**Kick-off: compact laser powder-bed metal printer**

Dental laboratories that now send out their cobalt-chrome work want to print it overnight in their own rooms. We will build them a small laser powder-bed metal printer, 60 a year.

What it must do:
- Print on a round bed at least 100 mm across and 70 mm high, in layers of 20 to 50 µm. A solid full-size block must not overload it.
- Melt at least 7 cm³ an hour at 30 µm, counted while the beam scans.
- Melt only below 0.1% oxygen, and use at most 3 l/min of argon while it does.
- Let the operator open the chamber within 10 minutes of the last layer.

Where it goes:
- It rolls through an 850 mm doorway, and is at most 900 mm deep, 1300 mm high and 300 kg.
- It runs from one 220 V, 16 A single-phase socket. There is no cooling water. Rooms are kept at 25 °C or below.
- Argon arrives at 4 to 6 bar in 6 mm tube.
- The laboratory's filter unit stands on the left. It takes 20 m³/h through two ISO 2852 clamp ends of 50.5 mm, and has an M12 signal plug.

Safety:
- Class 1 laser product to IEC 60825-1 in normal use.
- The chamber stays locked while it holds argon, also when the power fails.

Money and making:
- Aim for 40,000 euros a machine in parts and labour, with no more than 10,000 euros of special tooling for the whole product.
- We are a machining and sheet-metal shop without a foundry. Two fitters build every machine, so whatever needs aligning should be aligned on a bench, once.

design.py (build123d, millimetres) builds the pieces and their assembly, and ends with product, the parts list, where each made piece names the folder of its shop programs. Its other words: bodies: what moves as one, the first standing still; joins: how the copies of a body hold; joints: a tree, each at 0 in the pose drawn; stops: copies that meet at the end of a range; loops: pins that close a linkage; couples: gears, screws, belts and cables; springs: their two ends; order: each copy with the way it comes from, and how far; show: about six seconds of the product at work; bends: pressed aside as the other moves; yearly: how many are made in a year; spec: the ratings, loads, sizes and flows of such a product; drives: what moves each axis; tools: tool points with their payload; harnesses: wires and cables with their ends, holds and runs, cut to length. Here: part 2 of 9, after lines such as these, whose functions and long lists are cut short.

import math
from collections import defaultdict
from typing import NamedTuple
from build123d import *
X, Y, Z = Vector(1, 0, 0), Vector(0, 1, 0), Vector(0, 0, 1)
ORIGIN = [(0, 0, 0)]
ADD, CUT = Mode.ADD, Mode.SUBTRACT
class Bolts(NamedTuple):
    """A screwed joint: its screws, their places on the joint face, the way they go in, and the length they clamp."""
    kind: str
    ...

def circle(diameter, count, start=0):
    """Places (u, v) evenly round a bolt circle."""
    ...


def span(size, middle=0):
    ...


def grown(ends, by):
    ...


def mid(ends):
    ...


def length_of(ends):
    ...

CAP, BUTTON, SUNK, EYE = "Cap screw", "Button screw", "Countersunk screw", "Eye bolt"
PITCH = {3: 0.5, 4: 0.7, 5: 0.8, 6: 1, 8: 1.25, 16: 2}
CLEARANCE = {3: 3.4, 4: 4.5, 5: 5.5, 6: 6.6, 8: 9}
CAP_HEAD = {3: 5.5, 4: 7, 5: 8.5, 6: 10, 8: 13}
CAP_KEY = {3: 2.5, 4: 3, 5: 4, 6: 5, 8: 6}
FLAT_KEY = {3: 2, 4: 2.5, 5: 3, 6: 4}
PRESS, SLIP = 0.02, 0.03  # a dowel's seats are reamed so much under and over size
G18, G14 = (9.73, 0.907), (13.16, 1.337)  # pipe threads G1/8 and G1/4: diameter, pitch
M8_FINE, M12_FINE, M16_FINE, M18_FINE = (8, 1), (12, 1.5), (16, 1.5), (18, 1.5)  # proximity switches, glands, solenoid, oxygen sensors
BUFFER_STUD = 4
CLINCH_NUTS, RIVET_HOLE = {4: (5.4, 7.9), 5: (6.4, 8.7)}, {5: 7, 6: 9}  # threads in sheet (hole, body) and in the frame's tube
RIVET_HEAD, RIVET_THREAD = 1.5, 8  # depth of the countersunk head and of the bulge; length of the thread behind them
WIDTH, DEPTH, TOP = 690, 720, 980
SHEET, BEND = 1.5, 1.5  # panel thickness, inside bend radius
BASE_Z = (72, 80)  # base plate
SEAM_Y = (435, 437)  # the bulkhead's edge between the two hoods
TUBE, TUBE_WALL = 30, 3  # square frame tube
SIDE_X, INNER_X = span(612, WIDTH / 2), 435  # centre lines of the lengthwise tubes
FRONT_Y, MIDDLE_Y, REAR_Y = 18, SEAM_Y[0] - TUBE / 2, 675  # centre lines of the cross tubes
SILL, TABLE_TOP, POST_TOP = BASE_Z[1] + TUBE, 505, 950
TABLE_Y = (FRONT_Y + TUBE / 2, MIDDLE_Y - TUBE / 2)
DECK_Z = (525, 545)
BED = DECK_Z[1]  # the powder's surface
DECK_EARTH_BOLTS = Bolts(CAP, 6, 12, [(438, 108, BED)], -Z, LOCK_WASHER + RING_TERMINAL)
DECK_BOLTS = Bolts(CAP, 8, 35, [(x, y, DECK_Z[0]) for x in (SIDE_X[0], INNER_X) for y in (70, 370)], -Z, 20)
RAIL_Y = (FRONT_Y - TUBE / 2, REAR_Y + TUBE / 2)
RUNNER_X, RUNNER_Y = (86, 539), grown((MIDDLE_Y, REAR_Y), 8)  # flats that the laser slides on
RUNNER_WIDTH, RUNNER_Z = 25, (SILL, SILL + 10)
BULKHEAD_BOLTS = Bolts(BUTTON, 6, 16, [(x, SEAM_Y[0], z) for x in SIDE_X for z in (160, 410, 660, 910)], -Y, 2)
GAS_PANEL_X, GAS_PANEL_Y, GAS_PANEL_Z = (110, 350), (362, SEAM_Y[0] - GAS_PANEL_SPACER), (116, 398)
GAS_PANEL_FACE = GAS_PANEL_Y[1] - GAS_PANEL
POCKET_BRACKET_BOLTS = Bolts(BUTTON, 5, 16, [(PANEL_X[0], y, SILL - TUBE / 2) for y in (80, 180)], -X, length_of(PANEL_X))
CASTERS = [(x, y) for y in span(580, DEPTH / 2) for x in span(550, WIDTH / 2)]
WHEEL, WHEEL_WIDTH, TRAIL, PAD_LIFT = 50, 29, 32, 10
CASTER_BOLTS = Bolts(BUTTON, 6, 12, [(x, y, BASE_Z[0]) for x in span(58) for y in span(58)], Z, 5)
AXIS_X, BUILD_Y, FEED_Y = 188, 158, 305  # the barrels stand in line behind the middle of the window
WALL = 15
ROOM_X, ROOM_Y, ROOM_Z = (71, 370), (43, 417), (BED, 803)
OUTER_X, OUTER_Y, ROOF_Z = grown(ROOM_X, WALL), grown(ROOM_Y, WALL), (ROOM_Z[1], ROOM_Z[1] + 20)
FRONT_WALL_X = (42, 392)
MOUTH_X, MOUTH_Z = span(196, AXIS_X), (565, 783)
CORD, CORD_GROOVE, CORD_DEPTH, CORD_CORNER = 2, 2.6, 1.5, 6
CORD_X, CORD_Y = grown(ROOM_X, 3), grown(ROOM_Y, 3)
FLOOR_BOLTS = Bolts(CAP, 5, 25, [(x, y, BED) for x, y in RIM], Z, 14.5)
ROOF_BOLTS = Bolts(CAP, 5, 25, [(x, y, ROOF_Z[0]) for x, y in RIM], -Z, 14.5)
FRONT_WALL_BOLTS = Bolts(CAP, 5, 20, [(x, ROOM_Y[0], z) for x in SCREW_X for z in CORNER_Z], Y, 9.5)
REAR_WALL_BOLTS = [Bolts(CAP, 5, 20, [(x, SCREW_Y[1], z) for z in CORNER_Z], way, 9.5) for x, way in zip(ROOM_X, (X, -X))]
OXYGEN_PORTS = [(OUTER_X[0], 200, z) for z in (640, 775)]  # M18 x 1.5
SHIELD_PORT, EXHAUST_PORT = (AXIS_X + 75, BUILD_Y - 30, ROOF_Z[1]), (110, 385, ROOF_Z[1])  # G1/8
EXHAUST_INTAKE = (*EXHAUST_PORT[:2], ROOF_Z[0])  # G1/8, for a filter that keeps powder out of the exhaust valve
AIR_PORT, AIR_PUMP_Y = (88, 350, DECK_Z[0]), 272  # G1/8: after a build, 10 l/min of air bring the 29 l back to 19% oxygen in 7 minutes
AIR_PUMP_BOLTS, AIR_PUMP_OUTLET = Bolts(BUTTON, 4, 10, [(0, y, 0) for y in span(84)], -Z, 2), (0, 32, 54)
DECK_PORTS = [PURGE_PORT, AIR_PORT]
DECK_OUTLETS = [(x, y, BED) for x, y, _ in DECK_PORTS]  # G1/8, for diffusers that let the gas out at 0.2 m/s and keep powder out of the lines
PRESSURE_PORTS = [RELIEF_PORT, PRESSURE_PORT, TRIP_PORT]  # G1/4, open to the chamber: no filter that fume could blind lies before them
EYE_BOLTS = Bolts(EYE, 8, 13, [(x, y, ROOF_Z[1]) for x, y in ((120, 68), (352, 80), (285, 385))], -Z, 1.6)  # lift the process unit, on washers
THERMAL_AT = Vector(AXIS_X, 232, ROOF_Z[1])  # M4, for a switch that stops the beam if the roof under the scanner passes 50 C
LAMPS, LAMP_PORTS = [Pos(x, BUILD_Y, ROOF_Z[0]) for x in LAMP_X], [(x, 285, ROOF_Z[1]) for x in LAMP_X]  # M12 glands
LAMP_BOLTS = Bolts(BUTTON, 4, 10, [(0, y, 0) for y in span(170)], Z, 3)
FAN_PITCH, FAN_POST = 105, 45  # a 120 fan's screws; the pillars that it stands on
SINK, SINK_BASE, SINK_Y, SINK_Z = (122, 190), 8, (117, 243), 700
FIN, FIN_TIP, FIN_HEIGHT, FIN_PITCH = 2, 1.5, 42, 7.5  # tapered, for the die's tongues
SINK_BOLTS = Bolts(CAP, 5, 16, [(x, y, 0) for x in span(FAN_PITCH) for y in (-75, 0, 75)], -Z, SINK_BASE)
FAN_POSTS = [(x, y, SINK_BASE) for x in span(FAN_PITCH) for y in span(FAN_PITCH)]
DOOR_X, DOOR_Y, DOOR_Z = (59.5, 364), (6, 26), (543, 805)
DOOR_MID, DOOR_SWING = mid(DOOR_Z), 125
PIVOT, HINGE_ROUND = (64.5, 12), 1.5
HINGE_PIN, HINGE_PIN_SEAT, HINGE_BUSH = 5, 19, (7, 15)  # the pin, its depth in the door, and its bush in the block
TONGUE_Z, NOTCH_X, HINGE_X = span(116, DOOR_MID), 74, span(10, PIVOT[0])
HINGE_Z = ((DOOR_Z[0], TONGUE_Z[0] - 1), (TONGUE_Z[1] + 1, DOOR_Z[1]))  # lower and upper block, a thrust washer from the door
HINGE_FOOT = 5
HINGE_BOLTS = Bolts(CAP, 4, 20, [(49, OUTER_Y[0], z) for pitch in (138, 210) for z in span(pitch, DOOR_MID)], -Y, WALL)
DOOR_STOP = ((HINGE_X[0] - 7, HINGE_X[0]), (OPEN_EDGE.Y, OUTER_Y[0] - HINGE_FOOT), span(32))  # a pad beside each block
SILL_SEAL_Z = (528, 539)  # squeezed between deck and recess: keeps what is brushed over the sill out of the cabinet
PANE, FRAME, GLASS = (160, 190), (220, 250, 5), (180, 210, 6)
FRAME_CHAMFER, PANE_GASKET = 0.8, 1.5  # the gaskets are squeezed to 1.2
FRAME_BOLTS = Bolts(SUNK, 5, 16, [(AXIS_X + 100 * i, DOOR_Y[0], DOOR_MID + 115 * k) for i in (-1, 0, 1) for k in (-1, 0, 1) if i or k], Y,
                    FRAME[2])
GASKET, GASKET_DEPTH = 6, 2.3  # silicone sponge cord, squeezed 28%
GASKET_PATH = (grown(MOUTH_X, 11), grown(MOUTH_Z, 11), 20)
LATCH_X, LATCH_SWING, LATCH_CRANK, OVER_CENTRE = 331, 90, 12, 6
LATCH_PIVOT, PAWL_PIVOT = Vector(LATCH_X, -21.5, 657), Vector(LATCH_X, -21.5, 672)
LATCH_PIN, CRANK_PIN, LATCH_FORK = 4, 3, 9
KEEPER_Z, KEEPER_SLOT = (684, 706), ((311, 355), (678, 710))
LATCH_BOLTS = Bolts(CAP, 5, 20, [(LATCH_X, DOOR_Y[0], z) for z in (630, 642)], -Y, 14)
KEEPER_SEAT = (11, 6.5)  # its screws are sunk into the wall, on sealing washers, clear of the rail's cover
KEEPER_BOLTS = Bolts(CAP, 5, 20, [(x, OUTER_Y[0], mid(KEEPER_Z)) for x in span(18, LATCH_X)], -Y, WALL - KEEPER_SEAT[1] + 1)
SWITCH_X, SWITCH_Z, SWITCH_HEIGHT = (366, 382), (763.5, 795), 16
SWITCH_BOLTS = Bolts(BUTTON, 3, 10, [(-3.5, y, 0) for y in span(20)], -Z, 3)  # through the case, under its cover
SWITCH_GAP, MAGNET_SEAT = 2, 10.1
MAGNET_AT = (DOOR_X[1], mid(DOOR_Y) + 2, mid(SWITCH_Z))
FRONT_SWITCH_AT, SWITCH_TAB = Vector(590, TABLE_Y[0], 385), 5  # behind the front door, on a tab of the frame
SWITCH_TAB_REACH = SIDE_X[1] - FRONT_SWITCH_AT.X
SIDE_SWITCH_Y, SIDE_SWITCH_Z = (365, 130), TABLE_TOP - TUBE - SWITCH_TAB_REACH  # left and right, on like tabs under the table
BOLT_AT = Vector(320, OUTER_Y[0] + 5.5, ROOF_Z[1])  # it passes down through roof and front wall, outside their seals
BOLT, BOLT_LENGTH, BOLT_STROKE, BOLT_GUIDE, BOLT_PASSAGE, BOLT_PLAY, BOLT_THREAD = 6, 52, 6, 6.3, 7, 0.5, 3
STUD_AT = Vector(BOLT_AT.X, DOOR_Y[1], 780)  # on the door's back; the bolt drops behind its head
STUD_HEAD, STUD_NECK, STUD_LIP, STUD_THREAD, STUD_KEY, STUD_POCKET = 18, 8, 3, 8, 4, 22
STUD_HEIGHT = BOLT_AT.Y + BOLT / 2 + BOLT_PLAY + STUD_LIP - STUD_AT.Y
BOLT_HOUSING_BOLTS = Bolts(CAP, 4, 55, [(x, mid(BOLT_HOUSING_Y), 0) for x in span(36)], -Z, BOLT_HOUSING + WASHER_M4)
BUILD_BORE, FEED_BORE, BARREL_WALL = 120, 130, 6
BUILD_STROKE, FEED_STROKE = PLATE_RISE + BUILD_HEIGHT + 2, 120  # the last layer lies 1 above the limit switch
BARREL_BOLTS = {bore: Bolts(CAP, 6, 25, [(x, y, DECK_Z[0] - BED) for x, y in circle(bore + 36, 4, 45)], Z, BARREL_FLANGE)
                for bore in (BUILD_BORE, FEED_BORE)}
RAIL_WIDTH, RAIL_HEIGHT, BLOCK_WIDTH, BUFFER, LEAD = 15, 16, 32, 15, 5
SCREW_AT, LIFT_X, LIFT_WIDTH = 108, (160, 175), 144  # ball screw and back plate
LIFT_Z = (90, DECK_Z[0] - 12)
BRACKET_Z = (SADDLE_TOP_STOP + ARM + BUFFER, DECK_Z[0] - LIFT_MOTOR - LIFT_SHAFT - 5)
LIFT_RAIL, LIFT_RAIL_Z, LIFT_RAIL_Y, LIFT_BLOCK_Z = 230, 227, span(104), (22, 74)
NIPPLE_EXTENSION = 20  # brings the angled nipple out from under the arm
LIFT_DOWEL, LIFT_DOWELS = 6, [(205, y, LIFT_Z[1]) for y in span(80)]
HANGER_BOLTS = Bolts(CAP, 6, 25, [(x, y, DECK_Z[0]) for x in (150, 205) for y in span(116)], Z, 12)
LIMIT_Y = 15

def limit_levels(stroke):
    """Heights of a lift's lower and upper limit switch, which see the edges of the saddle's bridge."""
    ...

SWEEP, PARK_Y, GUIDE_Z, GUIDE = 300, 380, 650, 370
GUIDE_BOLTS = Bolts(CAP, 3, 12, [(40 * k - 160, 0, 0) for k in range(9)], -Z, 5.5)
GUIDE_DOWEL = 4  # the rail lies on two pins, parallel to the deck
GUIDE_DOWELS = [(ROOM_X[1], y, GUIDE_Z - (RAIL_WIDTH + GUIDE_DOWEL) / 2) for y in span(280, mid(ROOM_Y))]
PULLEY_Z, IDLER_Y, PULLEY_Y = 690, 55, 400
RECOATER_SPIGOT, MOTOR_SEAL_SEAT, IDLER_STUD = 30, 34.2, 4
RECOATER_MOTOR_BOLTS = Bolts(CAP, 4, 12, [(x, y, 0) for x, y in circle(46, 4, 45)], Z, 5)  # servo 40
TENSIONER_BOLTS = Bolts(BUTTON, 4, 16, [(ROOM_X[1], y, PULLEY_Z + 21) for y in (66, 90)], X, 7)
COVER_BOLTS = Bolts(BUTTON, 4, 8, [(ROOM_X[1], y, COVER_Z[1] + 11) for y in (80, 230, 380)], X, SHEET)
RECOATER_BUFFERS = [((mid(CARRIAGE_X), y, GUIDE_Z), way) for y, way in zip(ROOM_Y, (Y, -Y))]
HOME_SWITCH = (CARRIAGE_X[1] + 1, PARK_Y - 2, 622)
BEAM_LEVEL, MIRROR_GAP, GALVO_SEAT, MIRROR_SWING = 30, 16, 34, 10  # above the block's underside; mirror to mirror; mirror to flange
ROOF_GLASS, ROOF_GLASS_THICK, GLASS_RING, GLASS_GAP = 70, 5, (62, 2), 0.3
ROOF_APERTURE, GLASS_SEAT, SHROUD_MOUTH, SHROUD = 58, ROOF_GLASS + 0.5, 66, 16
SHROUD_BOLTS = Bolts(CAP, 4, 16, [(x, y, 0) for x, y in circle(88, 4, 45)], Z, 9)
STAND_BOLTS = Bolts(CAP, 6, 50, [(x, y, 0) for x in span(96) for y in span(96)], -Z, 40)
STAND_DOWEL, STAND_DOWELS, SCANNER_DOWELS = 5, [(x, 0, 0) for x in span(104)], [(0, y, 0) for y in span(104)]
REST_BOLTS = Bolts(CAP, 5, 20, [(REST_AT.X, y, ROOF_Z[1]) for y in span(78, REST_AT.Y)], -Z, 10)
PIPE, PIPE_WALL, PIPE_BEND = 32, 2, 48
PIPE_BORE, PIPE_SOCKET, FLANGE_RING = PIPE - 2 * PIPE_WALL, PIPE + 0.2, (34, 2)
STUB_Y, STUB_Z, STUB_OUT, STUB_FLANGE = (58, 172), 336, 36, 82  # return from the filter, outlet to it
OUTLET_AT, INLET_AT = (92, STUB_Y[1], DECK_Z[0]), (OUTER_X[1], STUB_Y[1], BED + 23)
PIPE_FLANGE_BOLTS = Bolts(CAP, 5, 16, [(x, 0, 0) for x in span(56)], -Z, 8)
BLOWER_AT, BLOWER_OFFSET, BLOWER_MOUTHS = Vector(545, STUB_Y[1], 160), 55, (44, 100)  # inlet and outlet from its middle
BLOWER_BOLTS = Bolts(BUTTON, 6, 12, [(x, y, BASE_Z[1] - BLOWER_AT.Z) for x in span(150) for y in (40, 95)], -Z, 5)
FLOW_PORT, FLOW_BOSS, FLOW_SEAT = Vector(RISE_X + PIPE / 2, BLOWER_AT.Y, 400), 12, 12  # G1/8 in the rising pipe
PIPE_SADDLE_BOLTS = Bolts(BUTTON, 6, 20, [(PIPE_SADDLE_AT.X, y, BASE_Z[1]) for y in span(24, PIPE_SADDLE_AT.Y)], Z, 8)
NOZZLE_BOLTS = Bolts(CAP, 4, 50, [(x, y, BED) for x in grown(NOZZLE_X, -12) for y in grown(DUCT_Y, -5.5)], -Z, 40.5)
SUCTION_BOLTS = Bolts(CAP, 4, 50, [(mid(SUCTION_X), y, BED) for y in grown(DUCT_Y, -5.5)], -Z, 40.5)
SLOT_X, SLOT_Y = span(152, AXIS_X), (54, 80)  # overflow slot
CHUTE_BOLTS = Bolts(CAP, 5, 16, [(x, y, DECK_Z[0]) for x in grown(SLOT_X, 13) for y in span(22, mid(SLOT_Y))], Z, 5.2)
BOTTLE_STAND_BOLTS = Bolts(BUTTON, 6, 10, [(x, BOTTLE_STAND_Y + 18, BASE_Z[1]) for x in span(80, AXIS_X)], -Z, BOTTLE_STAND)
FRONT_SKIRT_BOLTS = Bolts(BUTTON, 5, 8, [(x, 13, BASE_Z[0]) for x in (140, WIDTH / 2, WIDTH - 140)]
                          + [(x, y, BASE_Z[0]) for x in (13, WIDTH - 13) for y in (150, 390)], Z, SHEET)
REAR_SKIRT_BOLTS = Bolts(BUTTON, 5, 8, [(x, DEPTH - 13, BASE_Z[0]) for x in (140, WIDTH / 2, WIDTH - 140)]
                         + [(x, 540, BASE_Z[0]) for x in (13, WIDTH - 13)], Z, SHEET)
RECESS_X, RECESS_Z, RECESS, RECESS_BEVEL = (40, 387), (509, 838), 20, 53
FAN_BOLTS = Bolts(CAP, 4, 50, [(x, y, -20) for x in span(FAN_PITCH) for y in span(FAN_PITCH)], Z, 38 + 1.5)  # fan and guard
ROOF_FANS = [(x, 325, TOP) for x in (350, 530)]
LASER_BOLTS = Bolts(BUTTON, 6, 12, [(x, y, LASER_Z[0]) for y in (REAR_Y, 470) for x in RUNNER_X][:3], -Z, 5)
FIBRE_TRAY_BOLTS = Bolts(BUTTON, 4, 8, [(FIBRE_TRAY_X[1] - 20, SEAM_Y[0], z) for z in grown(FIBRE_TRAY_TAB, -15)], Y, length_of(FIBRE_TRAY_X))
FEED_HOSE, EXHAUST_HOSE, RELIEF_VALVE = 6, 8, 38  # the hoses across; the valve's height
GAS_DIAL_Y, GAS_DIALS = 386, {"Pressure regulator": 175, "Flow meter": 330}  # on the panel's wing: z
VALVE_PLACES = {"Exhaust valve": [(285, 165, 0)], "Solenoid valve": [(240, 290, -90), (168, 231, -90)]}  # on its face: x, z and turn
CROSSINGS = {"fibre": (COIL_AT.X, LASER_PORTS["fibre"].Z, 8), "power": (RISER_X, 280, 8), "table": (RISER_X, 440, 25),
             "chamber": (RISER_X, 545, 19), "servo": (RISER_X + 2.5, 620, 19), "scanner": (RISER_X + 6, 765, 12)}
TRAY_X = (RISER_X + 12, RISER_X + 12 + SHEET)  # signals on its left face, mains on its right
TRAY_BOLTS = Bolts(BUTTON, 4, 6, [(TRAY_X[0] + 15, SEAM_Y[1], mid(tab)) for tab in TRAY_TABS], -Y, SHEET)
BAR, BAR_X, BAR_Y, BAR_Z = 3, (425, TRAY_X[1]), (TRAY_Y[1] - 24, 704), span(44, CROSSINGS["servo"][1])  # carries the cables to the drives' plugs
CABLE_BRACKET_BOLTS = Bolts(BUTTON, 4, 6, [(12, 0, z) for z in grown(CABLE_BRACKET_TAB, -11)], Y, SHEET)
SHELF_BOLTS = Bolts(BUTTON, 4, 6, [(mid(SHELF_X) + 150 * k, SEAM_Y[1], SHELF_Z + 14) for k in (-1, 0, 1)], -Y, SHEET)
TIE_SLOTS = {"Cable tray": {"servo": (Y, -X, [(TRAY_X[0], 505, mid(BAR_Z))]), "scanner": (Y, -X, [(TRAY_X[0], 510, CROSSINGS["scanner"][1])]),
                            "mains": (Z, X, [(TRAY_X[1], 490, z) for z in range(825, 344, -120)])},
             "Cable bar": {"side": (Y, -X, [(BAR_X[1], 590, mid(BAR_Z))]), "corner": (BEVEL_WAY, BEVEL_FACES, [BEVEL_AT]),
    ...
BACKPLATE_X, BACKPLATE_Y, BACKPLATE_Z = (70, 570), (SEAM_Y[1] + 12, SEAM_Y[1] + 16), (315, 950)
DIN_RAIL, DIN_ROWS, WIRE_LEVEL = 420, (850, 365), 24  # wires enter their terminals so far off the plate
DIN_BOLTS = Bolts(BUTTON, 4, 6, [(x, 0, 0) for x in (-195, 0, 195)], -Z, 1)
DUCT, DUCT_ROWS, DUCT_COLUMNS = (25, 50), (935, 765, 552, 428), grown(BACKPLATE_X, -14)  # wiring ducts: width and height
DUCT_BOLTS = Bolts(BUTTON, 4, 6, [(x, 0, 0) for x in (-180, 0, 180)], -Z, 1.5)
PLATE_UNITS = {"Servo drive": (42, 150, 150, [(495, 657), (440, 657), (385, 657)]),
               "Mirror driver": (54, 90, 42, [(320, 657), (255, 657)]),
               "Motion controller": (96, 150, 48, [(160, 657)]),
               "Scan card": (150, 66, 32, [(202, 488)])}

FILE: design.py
SOCKETS = {"Servo drive": {"motor": ("Mini-Fit 2x3", 0, -50), "encoder": ("Micro-Fit 2x3", 0, -24), "in": ("RJ45", 0, 20),
                           "out": ("RJ45", 0, 50), "safety": ("pluggable 3.81 6", 0, 67)},
           "Mirror driver": {"coil": ("pluggable 3.81 3", -13, 25), "detector": ("Micro-Fit 2x3", 13, 25), "command": ("Micro-Fit 2x2", 0, -25)},
           "Motion controller": {"drives": ("RJ45", -25, 20), "host": ("RJ45", 25, 20), "scan": ("RJ45", 15, -50),
                                 "board": ("pluggable 3.81 3", -25, -50),
                                 "reset": ("pluggable 3.81 2", 25, 60), "guard": ("pluggable 3.81 4", -25, 60)},
           "Scan card": {"x": ("Micro-Fit 2x2", -60, 18), "y": ("Micro-Fit 2x2", -35, 18), "host": ("RJ45", 50, 18),
                         "laser": ("D-sub 25", 20, -15)}}
PLATE_UNIT_BOLTS = {name: Bolts(BUTTON, 4, 6, [(0, y, 0) for y in span(unit[1] + 12)], -Z, 2) for name, unit in PLATE_UNITS.items()}
BOARD, BOARD_AT, BOARD_LIFT = (200, 84, 1.6), (415, 490), 10
# Pluggable 3.81 headers J1, J2, ... along the board's upper (1) and lower (-1) edge: x, edge, and the nets of the pins
SUPPLY, RETURN, GAS_SUPPLY = "+24V", "GND", "+24V_GAS"
GAS_FEED, GAS_INLETS = "+24V_FEED", ("PURGE", "TRICKLE", "AIR")  # from the safety relay by way of the pressure switch, and what it feeds
HEADER_X, HEADER_Y = sorted(side * (11.5 + 14.5 * k) for side in (1, -1) for k in range(6)), 33
SWITCHED = (*GAS_INLETS, "EXHAUST", "BOLT", "LAMPS", "BADGE")
SENSED = ("BUILD_LOW", "BUILD_HIGH", "FEED_LOW", "FEED_HIGH", "HOME", "LOCKED", "FILTER")
MEASURED = ("OXYGEN_1", "OXYGEN_2", "PRESSURE", "FLOW")
HEADERS = {"supply": (HEADER_X[0], 1, ("+24V_BOARD", RETURN, GAS_FEED)), "fan": (HEADER_X[1], 1, (SUPPLY, RETURN)),
           **{net.lower(): (x, 1, (GAS_SUPPLY if net in GAS_INLETS else SUPPLY, net)) for x, net in zip(HEADER_X[2:], SWITCHED)},
           "tower": (HEADER_X[-3], 1, (SUPPLY, "GREEN", "YELLOW", "RED")), "cooler": (HEADER_X[-2], 1, (SUPPLY, RETURN)),
           "speed": (HEADER_X[-1], 1, ("SPEED", RETURN, GAS_SUPPLY)),
           **{net.lower(): (x, -1, (SUPPLY, net, RETURN)) for x, net in zip(HEADER_X, SENSED + MEASURED)},
           "bus": (HEADER_X[-1], -1, ("BUS_A", "BUS_B", RETURN))}
HEADER_REFS = {name: f"J{k}" for k, name in enumerate(HEADERS, 1)}
BOARD_BOLTS = Bolts(BUTTON, 3, 6, [(x, y, 0) for x in (-95, 0, 95) for y in span(74)], -Z, BOARD[2])


# ================================================================ Features, used inside BuildPart
def pose(at=(0, 0, 0), z=Z, x=None):
    """A place whose z axis points along z."""
    return Location(Plane(origin=at, z_dir=z, x_dir=x if x is not None else Y if abs(z.X) > 0.9 else X))


def shifted(points, by):
    return [Vector(p) + by for p in points]


def across(axis, level):
    """The sketch plane square to an axis. Its coordinates are y, z for "x"; x, z for "y"; x, y for "z"."""
    return {"x": Plane.YZ.offset(level), "y": Plane.XZ.offset(-level), "z": Plane.XY.offset(level)}[axis]


def outline_on(plane, corners):
    """A polygon of corners (u, v) or (u, v, radius)."""
    with BuildSketch(plane) as sketch:
        Polygon(*[c[:2] for c in corners], align=None)
        for u, v, radius in (c for c in corners if len(c) == 3 and c[2]):
            fillet(sketch.vertices().sort_by_distance((u, v, 0))[0], radius)
    return sketch.sketch


def oblong(u, v, r=0):
    return [(u[0], v[0], r), (u[1], v[0], r), (u[1], v[1], r), (u[0], v[1], r)]


def hexagon(flats):
    return circle(flats / math.cos(math.pi / 6), 6)


def prism(axis, ends, corners, mode=ADD):
    """Extrudes an outline between two levels of an axis."""
    extrude(outline_on(across(axis, ends[0]), corners), length_of(ends), dir={"x": X, "y": Y, "z": Z}[axis], mode=mode)


def block(x, y, z, mode=ADD, at=ORIGIN):
    """A box between three pairs of levels, repeated at the offsets."""
    with Locations(*shifted(at, Vector(mid(x), mid(y), mid(z)))):
        Box(abs(length_of(x)), abs(length_of(y)), abs(length_of(z)), mode=mode)


def boss(d, points, way, length, mode=ADD):
    with Locations(*[pose(p, way) for p in points]):
        Cylinder(d / 2, length, align=(Align.CENTER, Align.CENTER, Align.MIN), mode=mode)


def holes(d, points, way, depth):
    boss(d, points, way, depth, CUT)


def bored(d, points, way, depth, lead=0.5, angle=45):
    """Seats with a lead-in."""
    holes(d, points, way, depth)
    with Locations(*[pose(p, way) for p in points]):
        Cone(d / 2 + lead * math.tan(math.radians(angle)), d / 2, lead, align=(Align.CENTER, Align.CENTER, Align.MIN), mode=CUT)


def drill_points(d, points, way, depth, angle=118):
    """The cones under blind holes of that depth."""
    with Locations(*[pose(p, way) for p in shifted(points, way * depth)]):
        Cone(d / 2, 0, d / 2 / math.tan(math.radians(angle / 2)), align=(Align.CENTER, Align.CENTER, Align.MIN), mode=CUT)


def core_drill(d, pitch):
    return round(d - pitch + 0.01, 1)


def ported(size, points, way, length, wall):
    """Ports that are drilled through a wall and tapped for a length."""
    holes(size[0], points, way, length)
    holes(core_drill(*size), points, way, wall)


def disc(d, z, mode=ADD):
    """A cylinder on the z axis."""
    boss(d, [(0, 0, z[0])], Z, length_of(z), mode)


def turned(profile, mode=ADD):
    """Revolves corners (radius, z) about the z axis."""
    revolve(outline_on(Plane.XZ, profile), Axis.Z, mode=mode)


def tapped(bolts, at=Location(), depth=None):
    """The tapped holes of a joint, three pitches deeper than its screws reach."""
    with Locations(*[at * pose(p, bolts.way) for p in bolts.points]):
        Cylinder(bolts.d / 2, depth or math.ceil(bolts.length - bolts.grip + 3 * PITCH[bolts.d]),
                 align=(Align.CENTER, Align.CENTER, Align.MIN), mode=CUT)


def cleared(bolts, counterbore=0):
    """The clearance holes of a joint, with their countersinks or counterbores."""
    heads = shifted(bolts.points, bolts.way * -bolts.grip)
    holes(CLEARANCE[bolts.d], heads, bolts.way, bolts.grip)
    if bolts.kind == SUNK:
        with Locations(*[pose(p, bolts.way) for p in heads]):
            Cone(1.12 * bolts.d, bolts.d / 2, 0.62 * bolts.d, align=(Align.CENTER, Align.CENTER, Align.MIN), mode=CUT)
    if counterbore:
        holes(CAP_HEAD[bolts.d] + 1, heads, -bolts.way, counterbore)


def clinch_holes(bolts, thickness, at=Location()):
    holes(CLINCH_NUTS[bolts.d][0], [(at * Pos(p)).position for p in bolts.points], way_of(at, bolts.way), thickness)


def rivet_holes(bolts, shift=Vector()):
    """Countersunk through a tube's wall, for rivet nuts."""
    bored(RIVET_HOLE[bolts.d], shifted(bolts.points, shift), bolts.way, TUBE_WALL, RIVET_HEAD)


def flange(start, end, out, up, reach, angle=90, t=SHEET, r=BEND, wings=0, relief=False):
    """Bends a leg toward `up` from a sheet that runs along `out` to the outer corner line start-end.
    reach: the leg's outside length; wings: how far it is wider than its bend at each end."""
    start, run = Vector(start), Vector(end) - Vector(start)
    along, turn = run.normalized(), math.radians(angle)
    setback = (r + t) * math.tan(turn / 2)
    centre, radial, onward = Vector(-setback, r + t), Vector(math.sin(turn), -math.cos(turn)), Vector(math.cos(turn), math.sin(turn))
    outer, inner, leg = centre + radial * (r + t), centre + radial * r, onward * (reach - setback)

    def section(offset):
        return Plane(origin=start + along * offset, x_dir=out, z_dir=out.cross(up))

    extrude(outline_on(section(0), oblong((-setback, t), (0, t))), run.length, dir=along, mode=CUT)
    for offset in (-t, run.length) if relief else ():
        extrude(outline_on(section(offset), oblong((-setback - t / 2, t), (0, t))), t, dir=along, mode=CUT)
    with BuildSketch(section(0)) as bend:
        with BuildLine():
            CenterArc(centre, r + t, -90, angle)
            CenterArc(centre, r, -90, angle)
            Line((-setback, 0), (-setback, t))
            Line(outer, inner)
        make_face()
    extrude(bend.sketch, run.length, dir=along)
    corners = [(p.X, p.Y) for p in (outer, outer + leg, inner + leg, inner)]
    extrude(outline_on(section(-wings), corners), run.length + 2 * wings, dir=along)


def tray(plane, width, height, depth):
    """A sheet with its outer face on the plane and four edges bent up, closed at the corners but for 0.2."""
    u, v, up, corner = plane.x_dir, plane.y_dir, plane.z_dir, SHEET + BEND
    extrude(outline_on(plane, oblong(span(width - 2 * corner), span(height - 2 * corner))), SHEET, dir=up)
    for out, along, far, wide, wings in ((u, v, width, height, corner), (v, u, height, width, BEND - 0.2)):
        for side in (1, -1):
            edge, half = plane.origin + out * (side * far / 2), along * (wide / 2 - corner)
            flange(edge - half, edge + half, out * side, up, depth, wings=wings)


def loop_groove(axis, ends, u, v, r, width):
    """A seal groove along a rounded rectangle."""
    with BuildSketch(across(axis, ends[0])) as ring:
        with Locations((mid(u), mid(v))):
            RectangleRounded(length_of(u) + width, length_of(v) + width, r + width / 2)
            RectangleRounded(length_of(u) - width, length_of(v) - width, r - width / 2, mode=CUT)
    extrude(ring.sketch, length_of(ends), dir={"x": X, "y": Y, "z": Z}[axis], mode=CUT)


def tie_slots(name):
    """Each cable tie goes through a pair of slots in the sheet."""
    for along, out, points in TIE_SLOTS[name].values():
        with BuildSketch(*[Plane(pose(p, out, along)) for p in points]) as slots:
            with GridLocations(0, 12, 1, 2):
                SlotOverall(12, 4)
        extrude(slots.sketch, BAR, dir=-out, mode=CUT)


# ================================================================ Seats: where units sit on the pieces that carry them
OUTLET_SEAT, INLET_SEAT = pose(OUTLET_AT, -Z, Y), pose(INLET_AT, X, Y)
STAND_SEAT = Pos(AXIS_X, BUILD_Y, ROOF_Z[1])
GALVO_SEATS = [pose((0, MIRROR_GAP, BEAM_LEVEL)), pose((0, 0, BEAM_LEVEL), -X, Y)]
GUIDE_SEAT, GUIDE_BLOCK_SEAT = (pose((ROOM_X[1], y, GUIDE_Z), -X, Y) for y in (mid(ROOM_Y), PARK_Y))
RECOATER_MOTOR_SEAT = pose((OUTER_X[1], PULLEY_Y, PULLEY_Z), -X, Y)
LIMIT_PORTS = [(LIFT_X[0], LIMIT_Y, z) for z in sorted({*limit_levels(BUILD_STROKE), *limit_levels(FEED_STROKE)})]
LIFT_RAIL_SEATS = [pose((LIFT_X[0], y, LIFT_RAIL_Z), -X, Z) for y in LIFT_RAIL_Y]
LIFT_BLOCK_SEATS = [pose((LIFT_X[0], y, z), -X, Z) for y in LIFT_RAIL_Y for z in LIFT_BLOCK_Z]
BEARING_SEAT, LIFT_MOTOR_SEAT = Pos(SCREW_AT, 0, BRACKET_Z[0]), pose((SCREW_AT, 0, BRACKET_Z[1]), -Z)


def on_wall(at, out):
    """A seat on an upright wall: z looks out of it, y up."""
    return pose(at, out, Z.cross(out))


def on_backplate(x, z):
    return on_wall((x, BACKPLATE_Y[1], z), Y)


def door_seat(door):
    """A door's coordinates: x from the hinged edge to the lock, z into the cabinet."""
    return pose(door.at, -door.out, door.along)


SWITCH_SEATS = {"front": on_wall(FRONT_SWITCH_AT, -Y),
                "right": pose((SIDE_X[1], SIDE_SWITCH_Y[1], SIDE_SWITCH_Z), X, Z),
                "side": pose((SIDE_X[0], SIDE_SWITCH_Y[0], SIDE_SWITCH_Z), -X, Z),
                "door": on_wall((mid(SWITCH_X), OUTER_Y[0], mid(SWITCH_Z)), -Y)}
SINK_SEATS, AIR_PUMP_SEAT = [on_wall((OUTER_X[1], y, SINK_Z), X) for y in SINK_Y], pose((AIR_PORT[0], AIR_PUMP_Y, DECK_Z[0]), -Z, -X)
CABLE_BRACKET_SEAT, ROOF_FAN_SEATS = Pos(mid(TRAY_X), SEAM_Y[0], CROSSINGS["servo"][1]), [pose(at, Z, -X) for at in ROOF_FANS]
BULKHEAD_FIXINGS = [*[(bolts, Location()) for bolts in (TRAY_BOLTS, SHELF_BOLTS, FIBRE_TRAY_BOLTS)], (CABLE_BRACKET_BOLTS, CABLE_BRACKET_SEAT)]
STUB_SEATS = [pose((0, y, STUB_Z), -X, way) for y, way in zip(STUB_Y, (Y, -Y))]
GAS_UNIT_SEATS = {name: [on_wall((GAS_PANEL_X[0], GAS_DIAL_Y, z), -X)] for name, z in GAS_DIALS.items()}
GAS_UNIT_SEATS |= {name: [on_wall((x, GAS_PANEL_FACE, z), -Y) * Rot(0, 0, turn) for x, z, turn in spots] for name, spots in VALVE_PLACES.items()}
DIN_SEATS = [on_backplate(mid(BACKPLATE_X), z) for z in DIN_ROWS]
ROW_DUCT_SEATS = [on_backplate(mid(BACKPLATE_X), z) for z in DUCT_ROWS]
COLUMN_DUCT_SEATS = [on_backplate(x, mid(BACKPLATE_Z)) * Rot(0, 0, 90) for x in DUCT_COLUMNS]
BACKPLATE_FIXINGS = [*[(DIN_BOLTS, seat) for seat in DIN_SEATS], *[(DUCT_BOLTS, seat) for seat in ROW_DUCT_SEATS + COLUMN_DUCT_SEATS],
                     *[(PLATE_UNIT_BOLTS[name], on_backplate(*at)) for name, unit in PLATE_UNITS.items() for at in unit[3]],
                     (BOARD_BOLTS, on_backplate(*BOARD_AT))]


# ================================================================ Standard parts
def make_screw(kind, d, length):
    lead = min(0.12 * d, 0.6)
    shank = [(0, -length), (d / 2 - lead, -length), (d / 2, lead - length)]
    with BuildPart() as part:
        if kind == CAP:
            r = CAP_HEAD[d] / 2
            turned([*shank, (d / 2, 0), (r, 0), (r, 0.9 * d), (0.9 * r, d), (0, d)])
            prism("z", (0.45 * d, d), hexagon(CAP_KEY[d]), CUT)
        elif kind == BUTTON:
            r = 5.25 if d == 6 else 0.95 * d
            turned([*shank, (d / 2, 0), (r, 0), (r, 0.08 * d), (0.9 * r, 0.22 * d), (0.45 * r, 0.55 * d), (0, 0.55 * d)])
            prism("z", (0.15 * d, d), hexagon(FLAT_KEY[d]), CUT)
        elif kind == SUNK:
            turned([*shank, (d / 2, -0.62 * d), (1.12 * d, 0), (0, 0)])
            prism("z", (-0.44 * d, 0), hexagon(FLAT_KEY[d]), CUT)
        else:  # DIN 580
            turned([*shank, (d / 2, 0), (1.25 * d, 0), (1.25 * d, 0.4 * d), (0.75 * d, 0.9 * d), (0, 0.9 * d)])
            with Locations(pose(Z * 2.3 * d, Y)):
                Torus(1.75 * d, d / 2)
    return part.part


def make_nut(d, flats, height):
    with BuildPart() as part:
        prism("z", (0, height), hexagon(flats))
        disc(d, (0, height), CUT)
    return part.part


def make_ring(bore, outside, height):
    with BuildPart() as part:
        turned(oblong((bore / 2, outside / 2), (0, height)))
    return part.part


def make_lock_washer(bore, outside, height):
    """DIN 6798 A: its teeth bite through paint and oxide."""
    with BuildPart() as part:
        turned(oblong((bore / 2, outside / 2), (0, height)))
        with PolarLocations(outside / 2, 12):
            Box((outside - bore) / 2, 0.6, 2 * height, mode=CUT)
    return part.part


def make_circlip():
    """DIN 471 for a shaft of 10."""
    with BuildPart() as part:
        boss(12.6, [(0, -0.3, 0)], Z, 1)
        prism("z", (0, 1), oblong(span(7.4), (3, 8.1), 1.4))
        disc(9.6, (0, 1), CUT)
        block(span(1.2), (0, 9), (0, 1), CUT)
        holes(1.5, [(x, 6.4, 0) for x in span(4.2)], Z, 1)
    return part.part


def make_grease_nipple():
    """DIN 71412 B, M6: its head leans 45 degrees toward x."""
    head = [(0, 0), (3, 0), (3, 5), (2.2, 6.5), (2.2, 8.5), (3.25, 10.5), (2, 13), (0, 13)]
    lean = Axis(Z * 6, X + Z)
    with BuildPart() as part:
        disc(6, (-5, 0))
        prism("z", (0, 9), hexagon(9))
        revolve(outline_on(Plane(lean.position, X - Z, -Y), head), lean)
    return part.part


def make_nipple_extension():
    with BuildPart() as part:
        disc(6, (-5, 0))
        prism("z", (0, NIPPLE_EXTENSION), hexagon(8))
        holes(6, [Z * NIPPLE_EXTENSION], -Z, 7)
        disc(2.5, (-5, NIPPLE_EXTENSION), CUT)
    return part.part


def make_dowel(d, length):
    lead = d / 10
    with BuildPart() as part:
        turned([(0, 0), (d / 2 - lead, 0), (d / 2, lead), (d / 2, length - lead), (d / 2 - lead, length), (0, length)])
    return part.part


def make_set_screw(d, length):
    with BuildPart() as part:
        turned([(0, -length), (0.38 * d, -length), (d / 2, 0.12 * d - length), (d / 2, 0), (0, 0)])
        prism("z", (-d / 2, 0), hexagon(d / 2), CUT)
    return part.part


def make_shoulder_screw(head, shoulder, grip, d, length):
    """The shoulder's end is z = 0."""
    with BuildPart() as part:
        disc(d, (-length, 0))
        disc(shoulder, (0, grip))
        disc(head, (grip, grip + 3.5))
        prism("z", (grip + 1, grip + 3.5), hexagon(3), CUT)
    return part.part


def make_o_ring(bore, cord):
    with BuildPart() as part:
        Torus((bore + cord) / 2, cord / 2)
    return part.part


def make_cord_loop(u, v, r, cord):
    """An endless round cord along a rounded rectangle."""
    with BuildSketch() as way:
        RectangleRounded(length_of(u), length_of(v), r)
    path = way.wire()
    with BuildPart() as part:
        with BuildSketch(Plane(origin=path @ 0, z_dir=path % 0)):
            Circle(cord / 2)
        sweep(path=path)
    return part.part


def make_clinch_nut(d):
    shank, body = (size / 2 for size in CLINCH_NUTS[d])
    with BuildPart() as part:
        turned([(d / 2, -0.9), (shank, -0.9), (shank, 0), (body, 0), (body, 2), (d / 2, 2)])
    return part.part


def make_rivet_nut(d):
    """As set: flush with the tube's face, z = 0, and bulged behind its wall."""
    r, bulge = RIVET_HOLE[d] / 2, -TUBE_WALL - RIVET_HEAD
    with BuildPart() as part:
        turned([(0, 0), (r + RIVET_HEAD, 0), (r, -RIVET_HEAD), (r, -TUBE_WALL), (r + RIVET_HEAD, -TUBE_WALL), (r + RIVET_HEAD, bulge),
                (r, bulge), (r, bulge - RIVET_THREAD), (0, bulge - RIVET_THREAD)])
        disc(CLEARANCE[d], (bulge, 0), CUT)
        disc(d, (bulge - RIVET_THREAD, bulge), CUT)
    return part.part


def make_gland(d, flats, height, bore):
    r, cap = 0.4 * flats, 0.56 * flats
    with BuildPart() as part:
        turned([(0, -8), (d / 2, -8), (d / 2, 0), (r, 1), (r, 5.5), (cap, 5.5), (cap, height - 6), (r, height), (0, height)])
        prism("z", (0, 3.5), hexagon(flats))
        disc(bore, (-8, height), CUT)
    return part.part


def make_buffer():
    with BuildPart() as part:
        disc(10, (0, BUFFER))
        disc(BUFFER_STUD, (-6, 0))
    return part.part


def make_proximity_switch():
    """M8 x 1; the sensing face is z = 0."""
    with BuildPart() as part:
        disc(8, (0, 42))
        disc(6.5, (42, 50))
    return part.part


def make_rail(length, screws):
    """Miniature rail 15: along x, its foot on z = 0."""
    with BuildPart() as part:
        block(span(length), span(RAIL_WIDTH), (0, 10))
        block(span(length), span(2), (6, 8), CUT, at=[(0, y, 0) for y in span(RAIL_WIDTH)])
        cleared(screws)
        holes(6, shifted(screws.points, Z * screws.grip), Z, 5)
    return part.part


def make_rail_block(length, screws):
    """Miniature block 15, in its rail's coordinates."""
    with BuildPart() as part:
        block(span(length - 14), span(BLOCK_WIDTH), (4, RAIL_HEIGHT))
        block(span(length), span(31), (4.5, RAIL_HEIGHT - 0.5))  # end caps and wipers
        block(span(length), span(15.1), (0, 10.05), CUT)
        block(span(length), span(1.9), (6.05, 7.95), at=[(0, y, 0) for y in span(15)])
        tapped(screws, depth=5)
    return part.part


# ================================================================ Frame and casters
def square_tube(axis, ends, u=0, v=0):
    prism(axis, ends, oblong(span(TUBE, u), span(TUBE, v), TUBE_WALL + 1))
    prism(axis, ends, oblong(span(TUBE - 2 * TUBE_WALL, u), span(TUBE - 2 * TUBE_WALL, v), 1), CUT)


def make_base_plate():
    with BuildPart() as part:
        prism("z", BASE_Z, oblong(grown((0, WIDTH), -3), grown((0, DEPTH), -3), 8))
        for x, y in CASTERS:
            tapped(CASTER_BOLTS, Pos(x, y))
        for bolts in (FRONT_SKIRT_BOLTS, REAR_SKIRT_BOLTS, BOTTLE_STAND_BOLTS):
            tapped(bolts)
        tapped(BLOWER_BOLTS, Pos(BLOWER_AT))
        cleared(PIPE_SADDLE_BOLTS)
    return part.part


def make_left_base_rail():
    with BuildPart() as part:
        square_tube("y", RAIL_Y, SIDE_X[0], SILL - TUBE / 2)
        rivet_holes(POCKET_BRACKET_BOLTS)
    return part.part


def make_right_base_rail():
    with BuildPart() as part:
        square_tube("y", RAIL_Y, SIDE_X[1], SILL - TUBE / 2)
    return part.part


def make_cross_rail():
    with BuildPart() as part:
        square_tube("x", span(length_of(SIDE_X) - TUBE))
    return part.part


def make_front_post():
    with BuildPart() as part:
        square_tube("z", (0, TABLE_TOP - SILL))
    return part.part


def make_middle_post():
    with BuildPart() as part:
        square_tube("z", (0, POST_TOP - SILL))
        rivet_holes(BULKHEAD_BOLTS, -Vector(SIDE_X[0], MIDDLE_Y, SILL))
    return part.part


def make_table_rail():
    with BuildPart() as part:
        square_tube("y", span(length_of(TABLE_Y)))
    return part.part


def make_tube_plug():
    with BuildPart() as part:
        prism("z", (0, 3), oblong(span(TUBE), span(TUBE), TUBE_WALL + 1))
        prism("z", (-12, 0), oblong(span(TUBE - 2 * TUBE_WALL + 0.06), span(TUBE - 2 * TUBE_WALL + 0.06), 2))
        prism("z", (-12, 0), oblong(span(20), span(20), 1), CUT)
    return part.part


def make_deck_pad():
    height = DECK_Z[0] - TABLE_TOP
    with BuildPart() as part:
        block(span(20), span(40), (-height, 0))
        disc(DECK_BOLTS.d, (-height, 0), CUT)
    return part.part


def make_laser_runner():
    with BuildPart() as part:
        block(span(RUNNER_WIDTH), span(length_of(RUNNER_Y)), (0, length_of(RUNNER_Z)))
        tapped(LASER_BOLTS, Pos(-RUNNER_X[0], -mid(RUNNER_Y), -SILL))
    return part.part


def make_switch_tab():
    """In the coordinates of a service door's switch; its far end is welded to the frame."""
    with BuildPart() as part:
        prism("z", (-SWITCH_TAB, 0), oblong((-12, SWITCH_TAB_REACH), span(36), 3))
        tapped(SWITCH_BOLTS)
    return part.part


def make_caster_plate():
    under = BASE_Z[0] - CASTER_BOLTS.grip
    with BuildPart() as part:
        prism("z", (under, BASE_Z[0]), oblong(span(73), span(73), 7))
        turned([(0, 56), (12, 56), (12, 60), (8, 60), (8, 64), (28, 64), (28, under), (0, under)])  # race and king pin
        cleared(CASTER_BOLTS)
    return part.part


def make_caster_body():
    axle = (0, -TRAIL, WHEEL / 2)
    with BuildPart() as part:
        prism("z", (18, 63), [(-25, -41, 3), (25, -41, 3), (31, 50, 8), (-31, 50, 8)])
        disc(56, (63, 63.9))
        holes(12, [(x, y, 18) for x, y, _ in CASTER_BOLTS.points], Z, 45)  # flutes that let a key reach the screws
        prism("x", span(52), [(-TRAIL - 11, 13, 8), (-TRAIL + 12, 13), (-TRAIL + 20, 20), (-TRAIL + 12, 35), (-TRAIL - 11, 35, 5)])
        boss(20, shifted([axle], X * -30), X, 60)
        block(span(WHEEL_WIDTH + 1), (-60, -TRAIL + WHEEL / 2 + 1), (0, 55), CUT)
        boss(10, shifted([axle], X * -31), X, 62)
        turned([(0, 55.9), (12.1, 55.9), (12.1, 60.1), (8.1, 60.1), (8.1, 64), (0, 64)], CUT)
        holes(12, [(0, 18, 18)], Z, 34)  # levelling spindle
    return part.part


def make_caster_wheel():
    with BuildPart() as part:
        turned([(5.05, -WHEEL_WIDTH / 2), (WHEEL / 2, -WHEEL_WIDTH / 2, 3), (WHEEL / 2, WHEEL_WIDTH / 2, 3), (5.05, WHEEL_WIDTH / 2)])
    return part.part


def make_caster_pad():
    with BuildPart() as part:
        turned([(0, 0), (20, 0, 1.5), (20, 5), (16, 7.5), (6, 7.5), (6, 40), (0, 40)])
    return part.part

# ================================================================ Chamber
def make_deck():
    left, right, back = SIDE_X[0] - TUBE / 2, INNER_X + TUBE / 2, TABLE_Y[1] - 3
    with BuildPart() as part:
        prism("z", DECK_Z, [(left, OUTER_Y[0], 4), (right, OUTER_Y[0], 4), (right, OUTER_Y[1], 4), (OUTER_X[0], OUTER_Y[1]),
                            (OUTER_X[0], back, 6.5), (left, back, 4)])
        for y, bore in ((BUILD_Y, BUILD_BORE), (FEED_Y, FEED_BORE)):
            bored(bore + 2 * BARREL_WALL, [(AXIS_X, y, DECK_Z[0])], Z, 20, 2, 30)
            bored(LIFT_DOWEL + SLIP, shifted(LIFT_DOWELS, Vector(AXIS_X, y, DECK_Z[0] - LIFT_Z[1])), Z, 10)
            tapped(BARREL_BOLTS[bore], Pos(AXIS_X, y, BED))
            tapped(HANGER_BOLTS, Pos(AXIS_X, y))
        prism("z", DECK_Z, oblong(SLOT_X, SLOT_Y, 6.5), CUT)
        holes(PIPE_BORE, [OUTLET_AT], Z, 20)
        ported(G18, DECK_PORTS, Z, 10, 20)
        holes(G18[0], DECK_OUTLETS, -Z, 8)
        tapped(AIR_PUMP_BOLTS, AIR_PUMP_SEAT)
        loop_groove("z", (BED - CORD_DEPTH, BED), CORD_X, CORD_Y, CORD_CORNER, CORD_GROOVE)
        cleared(DECK_BOLTS)
        cleared(FLOOR_BOLTS, 6)
        for bolts in (NOZZLE_BOLTS, SUCTION_BOLTS, CHUTE_BOLTS, DECK_EARTH_BOLTS):
            tapped(bolts)
        tapped(PIPE_FLANGE_BOLTS, OUTLET_SEAT)
    return part.part


def make_front_wall():
    y = (OUTER_Y[0], ROOM_Y[0])
    with BuildPart() as part:
        block(FRONT_WALL_X, y, ROOM_Z)
        prism("y", y, oblong(MOUTH_X, MOUTH_Z, 10), CUT)
        cleared(FRONT_WALL_BOLTS, 6)
        cleared(KEEPER_BOLTS)
        holes(KEEPER_SEAT[0], shifted(KEEPER_BOLTS.points, Y * WALL), -Y, KEEPER_SEAT[1])
        cleared(HINGE_BOLTS)
        for bolts in (FLOOR_BOLTS, ROOF_BOLTS):
            tapped(bolts)
        tapped(SWITCH_BOLTS, SWITCH_SEATS["door"])
        holes(STUD_POCKET, [STUD_AT], Y, STUD_HEIGHT + BOLT_PLAY)
        holes(BOLT_GUIDE, [BOLT_AT], -Z, BOLT_AT.Z - STUD_AT.Z)
        holes(BUFFER_STUD, [RECOATER_BUFFERS[0][0]], -Y, 9)
    return part.part


def side_wall(side):
    """What the left (0) and right (1) wall have alike: plate, screw holes and the cord groove of the front joint."""
    block((OUTER_X[side], ROOM_X[side]), (ROOM_Y[0], OUTER_Y[1]), ROOM_Z)
    block(span(CORD_GROOVE, CORD_X[side]), (ROOM_Y[0], ROOM_Y[0] + CORD_DEPTH), ROOM_Z, CUT)
    cleared(REAR_WALL_BOLTS[side], 6)
    for bolts in (FLOOR_BOLTS, ROOF_BOLTS, FRONT_WALL_BOLTS):
        tapped(bolts)


def make_left_wall():
    with BuildPart() as part:
        side_wall(0)
        holes(M18_FINE[0], OXYGEN_PORTS, X, WALL)
    return part.part


def make_right_wall():
    motor = RECOATER_MOTOR_SEAT.position
    with BuildPart() as part:
        side_wall(1)
        holes(PIPE_BORE, [INLET_AT], -X, WALL)
        holes(RECOATER_SPIGOT, [motor], -X, WALL)  # servo 40
        holes(MOTOR_SEAL_SEAT, [motor], -X, 1.2)
        holes(M8_FINE[0], [HOME_SWITCH], X, 2 * WALL + 1)
        bored(GUIDE_DOWEL - PRESS, GUIDE_DOWELS, X, 9)
        tapped(RECOATER_MOTOR_BOLTS, RECOATER_MOTOR_SEAT)
        tapped(GUIDE_BOLTS, GUIDE_SEAT)
        tapped(PIPE_FLANGE_BOLTS, INLET_SEAT)
        tapped(TENSIONER_BOLTS)
        tapped(COVER_BOLTS)
        for seat in SINK_SEATS:
            tapped(SINK_BOLTS, seat)
    return part.part


def sink_profile():
    """The extrusion's section; a fin is left out on each side, where the screws stand."""
    corners = [(x, 0) for x in span(SINK[0])]
    for x in poles(SINK[0] - FIN + FIN_PITCH, FIN_PITCH)[::-1]:
        if abs(x) != FAN_PITCH / 2:
            left, right = span(FIN, x)
            corners += [(right, SINK_BASE), *[(tip, SINK_BASE + FIN_HEIGHT) for tip in span(FIN_TIP, x)[::-1]], (left, SINK_BASE)]
    return corners


def make_heat_sink():
    with BuildPart() as part:
        prism("y", span(SINK[1]), sink_profile())
        cleared(SINK_BOLTS)
        holes(FAN_BOLTS.d, FAN_POSTS, -Z, SINK_BASE)
    return part.part


def make_rear_wall():
    with BuildPart() as part:
        block(ROOM_X, (ROOM_Y[1], OUTER_Y[1]), ROOM_Z)
        block(span(2 * CORD_DEPTH), span(CORD_GROOVE, CORD_Y[1]), ROOM_Z, CUT, at=[(x, 0, 0) for x in ROOM_X])
        for bolts in (FLOOR_BOLTS, ROOF_BOLTS, *REAR_WALL_BOLTS):
            tapped(bolts)
        holes(BUFFER_STUD, [RECOATER_BUFFERS[1][0]], Y, 9)
    return part.part


def glass_ring_groove(level, way, x=0, y=0):
    """The groove of an O-ring that cushions the roof glass."""
    middle, depth = sum(GLASS_RING), 1.55 - GLASS_GAP
    with BuildSketch(Plane.XY.offset(level)) as groove:
        with Locations((x, y)):
            Circle((middle + CORD_GROOVE) / 2)
            Circle((middle - CORD_GROOVE) / 2, mode=CUT)
    extrude(groove.sketch, depth, dir=way, mode=CUT)


def make_chamber_roof():
    centre, seat = [(AXIS_X, BUILD_Y, ROOF_Z[0])], ROOF_GLASS_THICK + 2 * GLASS_GAP
    with BuildPart() as part:
        block(OUTER_X, OUTER_Y, ROOF_Z)
        loop_groove("z", (ROOF_Z[0], ROOF_Z[0] + CORD_DEPTH), CORD_X, CORD_Y, CORD_CORNER, CORD_GROOVE)
        holes(ROOF_APERTURE, centre, Z, 20)
        bored(GLASS_SEAT, centre, Z, seat)
        glass_ring_groove(ROOF_Z[0] + seat, Z, AXIS_X, BUILD_Y)
        cleared(ROOF_BOLTS, 6)
        tapped(SHROUD_BOLTS, Pos(centre[0]))
        tapped(STAND_BOLTS, STAND_SEAT)
        tapped(REST_BOLTS)
        holes(4, [THERMAL_AT], -Z, 9)
        tapped(EYE_BOLTS)
        bored(STAND_DOWEL - PRESS, shifted(STAND_DOWELS, STAND_SEAT.position), -Z, 10)
        for lamp in LAMPS:
            tapped(LAMP_BOLTS, lamp)
        ported(G18, [SHIELD_PORT, EXHAUST_PORT], -Z, 10, 20)
        holes(G18[0], [EXHAUST_INTAKE], Z, 8)
        holes(BOLT_PASSAGE, [BOLT_AT], -Z, 20)
        tapped(BOLT_HOUSING_BOLTS, Pos(BOLT_AT))
        ported(G14, PRESSURE_PORTS, -Z, 15, 20)
        ported(M12_FINE, LAMP_PORTS, -Z, 12, 20)
    return part.part


def magnet_seat(at, way):
    holes(MAGNET_SEAT, [at], way, 3)
    drill_points(MAGNET_SEAT, [at], way, 3)


def screw_in_unit(port, reach, flats, body, length, bore=0, probe=0):
    """A sensor, valve or fitting: thread below z = 0, hexagon, round body."""
    with BuildPart() as part:
        disc(port, (-reach, 0))
        prism("z", (0, 7), hexagon(flats))
        turned([(0, 7), (body / 2, 7), (body / 2, length - 5), (body / 2 - 1.5, length - 4), (body / 2 - 1.5, length), (0, length)])
        if bore:
            disc(bore, (-reach, length), CUT)
        if probe:
            disc(5, (-probe, 0))
    return part.part


def make_oxygen_sensor():
    return screw_in_unit(18, 14, 24, 22, 30)


def make_pressure_sensor():
    return screw_in_unit(G14[0], 12, 22, 21, 55)


def make_flow_sensor():
    return screw_in_unit(G18[0], 7, 17, 18, 50, probe=FLOW_BOSS + PIPE / 4)


def make_exhaust_filter():
    return screw_in_unit(G18[0], 6, 32, 30, 67)


def make_pressure_switch():
    return screw_in_unit(G14[0], 12, 27, 30, 55)


def make_purge_diffuser():
    return screw_in_unit(G18[0], 6, 14, 13.5, 45)


def make_relief_valve():
    return screw_in_unit(G14[0], 10, 19, 18, RELIEF_VALVE)


def make_thermal_switch():
    return screw_in_unit(4, 6, 16, 15, 14)


def make_tube_fitting(hose):
    return screw_in_unit(G18[0], 7, 14, 13.5, 22, bore=hose - 2)


def make_chamber_lamp():
    with BuildPart() as part:
        block(span(20), span(182), (-3, 0))
        prism("y", span(156), [(-10, -3), (-10, -12, 6), (10, -12, 6), (10, -3)])
        cleared(LAMP_BOLTS)
    return part.part


# ================================================================ Chamber door
def window_outline(size, r):
    return oblong(span(size[0], AXIS_X), span(size[1], DOOR_MID), r)


def make_chamber_door():
    (left, right), (low, high) = DOOR_X, DOOR_Z
    with BuildPart() as part:
        prism("y", DOOR_Y, [(NOTCH_X, low), (right, low, 8), (right, high, 8), (NOTCH_X, high), (NOTCH_X, TONGUE_Z[1], 4.5),
                            (left, TONGUE_Z[1]), (left, TONGUE_Z[0]), (NOTCH_X, TONGUE_Z[0], 4.5)])
        prism("y", DOOR_Y, window_outline(PANE, 10), CUT)
        prism("y", (DOOR_Y[0], DOOR_Y[0] + GLASS[2] + 2.4), window_outline((GLASS[0] + 1, GLASS[1] + 1), 10), CUT)
        prism("y", DOOR_Y, oblong(*KEEPER_SLOT, 4.5), CUT)
        loop_groove("y", (DOOR_Y[1] - GASKET_DEPTH, DOOR_Y[1]), *GASKET_PATH, GASKET + 1)
        for z, way in zip(TONGUE_Z, (Z, -Z)):
            bored(HINGE_PIN - PRESS, [(*PIVOT, z)], way, HINGE_PIN_SEAT + 1)
            drill_points(HINGE_PIN - PRESS, [(*PIVOT, z)], way, HINGE_PIN_SEAT + 1)
        magnet_seat(MAGNET_AT, -X)
        holes(STUD_THREAD, [STUD_AT], -Y, 17)
        tapped(FRAME_BOLTS)
        cleared(LATCH_BOLTS, 6)
    return part.part


def hinge_block(side):
    """The lower (0) or upper (1) block; its foot lies behind the recess."""
    back, foot = OUTER_Y[0], OUTER_Y[0] - HINGE_FOOT
    with BuildPart() as part:
        prism("z", HINGE_Z[side], [(FRONT_WALL_X[0], back), (FRONT_WALL_X[0], foot), (HINGE_X[0], foot), (HINGE_X[0], DOOR_Y[0]),
                                   (HINGE_X[1], DOOR_Y[0], HINGE_ROUND), (HINGE_X[1], back)])
        bored(HINGE_BUSH[0], [(*PIVOT, HINGE_Z[side][1 - side])], Z if side else -Z, 22, 0.3)
        tapped(HINGE_BOLTS)
    return part.part


def make_lower_hinge_block():
    return hinge_block(0)


def make_upper_hinge_block():
    return hinge_block(1)


def make_door_stop():
    with BuildPart() as part:
        block(*DOOR_STOP)
    return part.part


def make_sill_seal():
    with BuildPart() as part:
        block(grown(RECESS_X, -3), (RECESS + SHEET, OUTER_Y[0]), SILL_SEAL_Z)
    return part.part


def make_window_frame():
    y = (DOOR_Y[0] - FRAME[2], DOOR_Y[0])
    with BuildPart() as part:
        prism("y", y, window_outline(FRAME, 15))
        chamfer(part.faces().sort_by(Axis.Y)[0].edges(), FRAME_CHAMFER)
        prism("y", y, window_outline(PANE, 10), CUT)
        cleared(FRAME_BOLTS)
    return part.part


def make_door_glass():
    with BuildPart() as part:
        prism("z", span(GLASS[2]), oblong(span(GLASS[0]), span(GLASS[1]), 10))
    return part.part


def make_glass_gasket():
    with BuildPart() as part:
        prism("z", span(PANE_GASKET), oblong(span(GLASS[0]), span(GLASS[1]), 10))
        prism("z", span(PANE_GASKET), oblong(span(PANE[0] + 3), span(PANE[1] + 3), 10), CUT)
    return part.part


def latch_pin(d, at, length, mode=ADD):
    boss(d, [at - X * (length / 2)], X, length, mode)


def make_latch_base():
    face = DOOR_Y[0]
    with BuildPart() as part:
        prism("x", span(35, LATCH_X), [(face, 622), (face, 677), (-26, 677, 2), (-26, 645, 3), (2, 622)])
        prism("x", span(22, LATCH_X), [(-27, 622), (face - 8, 622), (face - 8, 647), (face, 647), (face, 678), (-27, 678)], CUT)
        for pivot in (LATCH_PIVOT, PAWL_PIVOT):
            latch_pin(LATCH_PIN, pivot, 22)
        tapped(LATCH_BOLTS, depth=7)
    return part.part
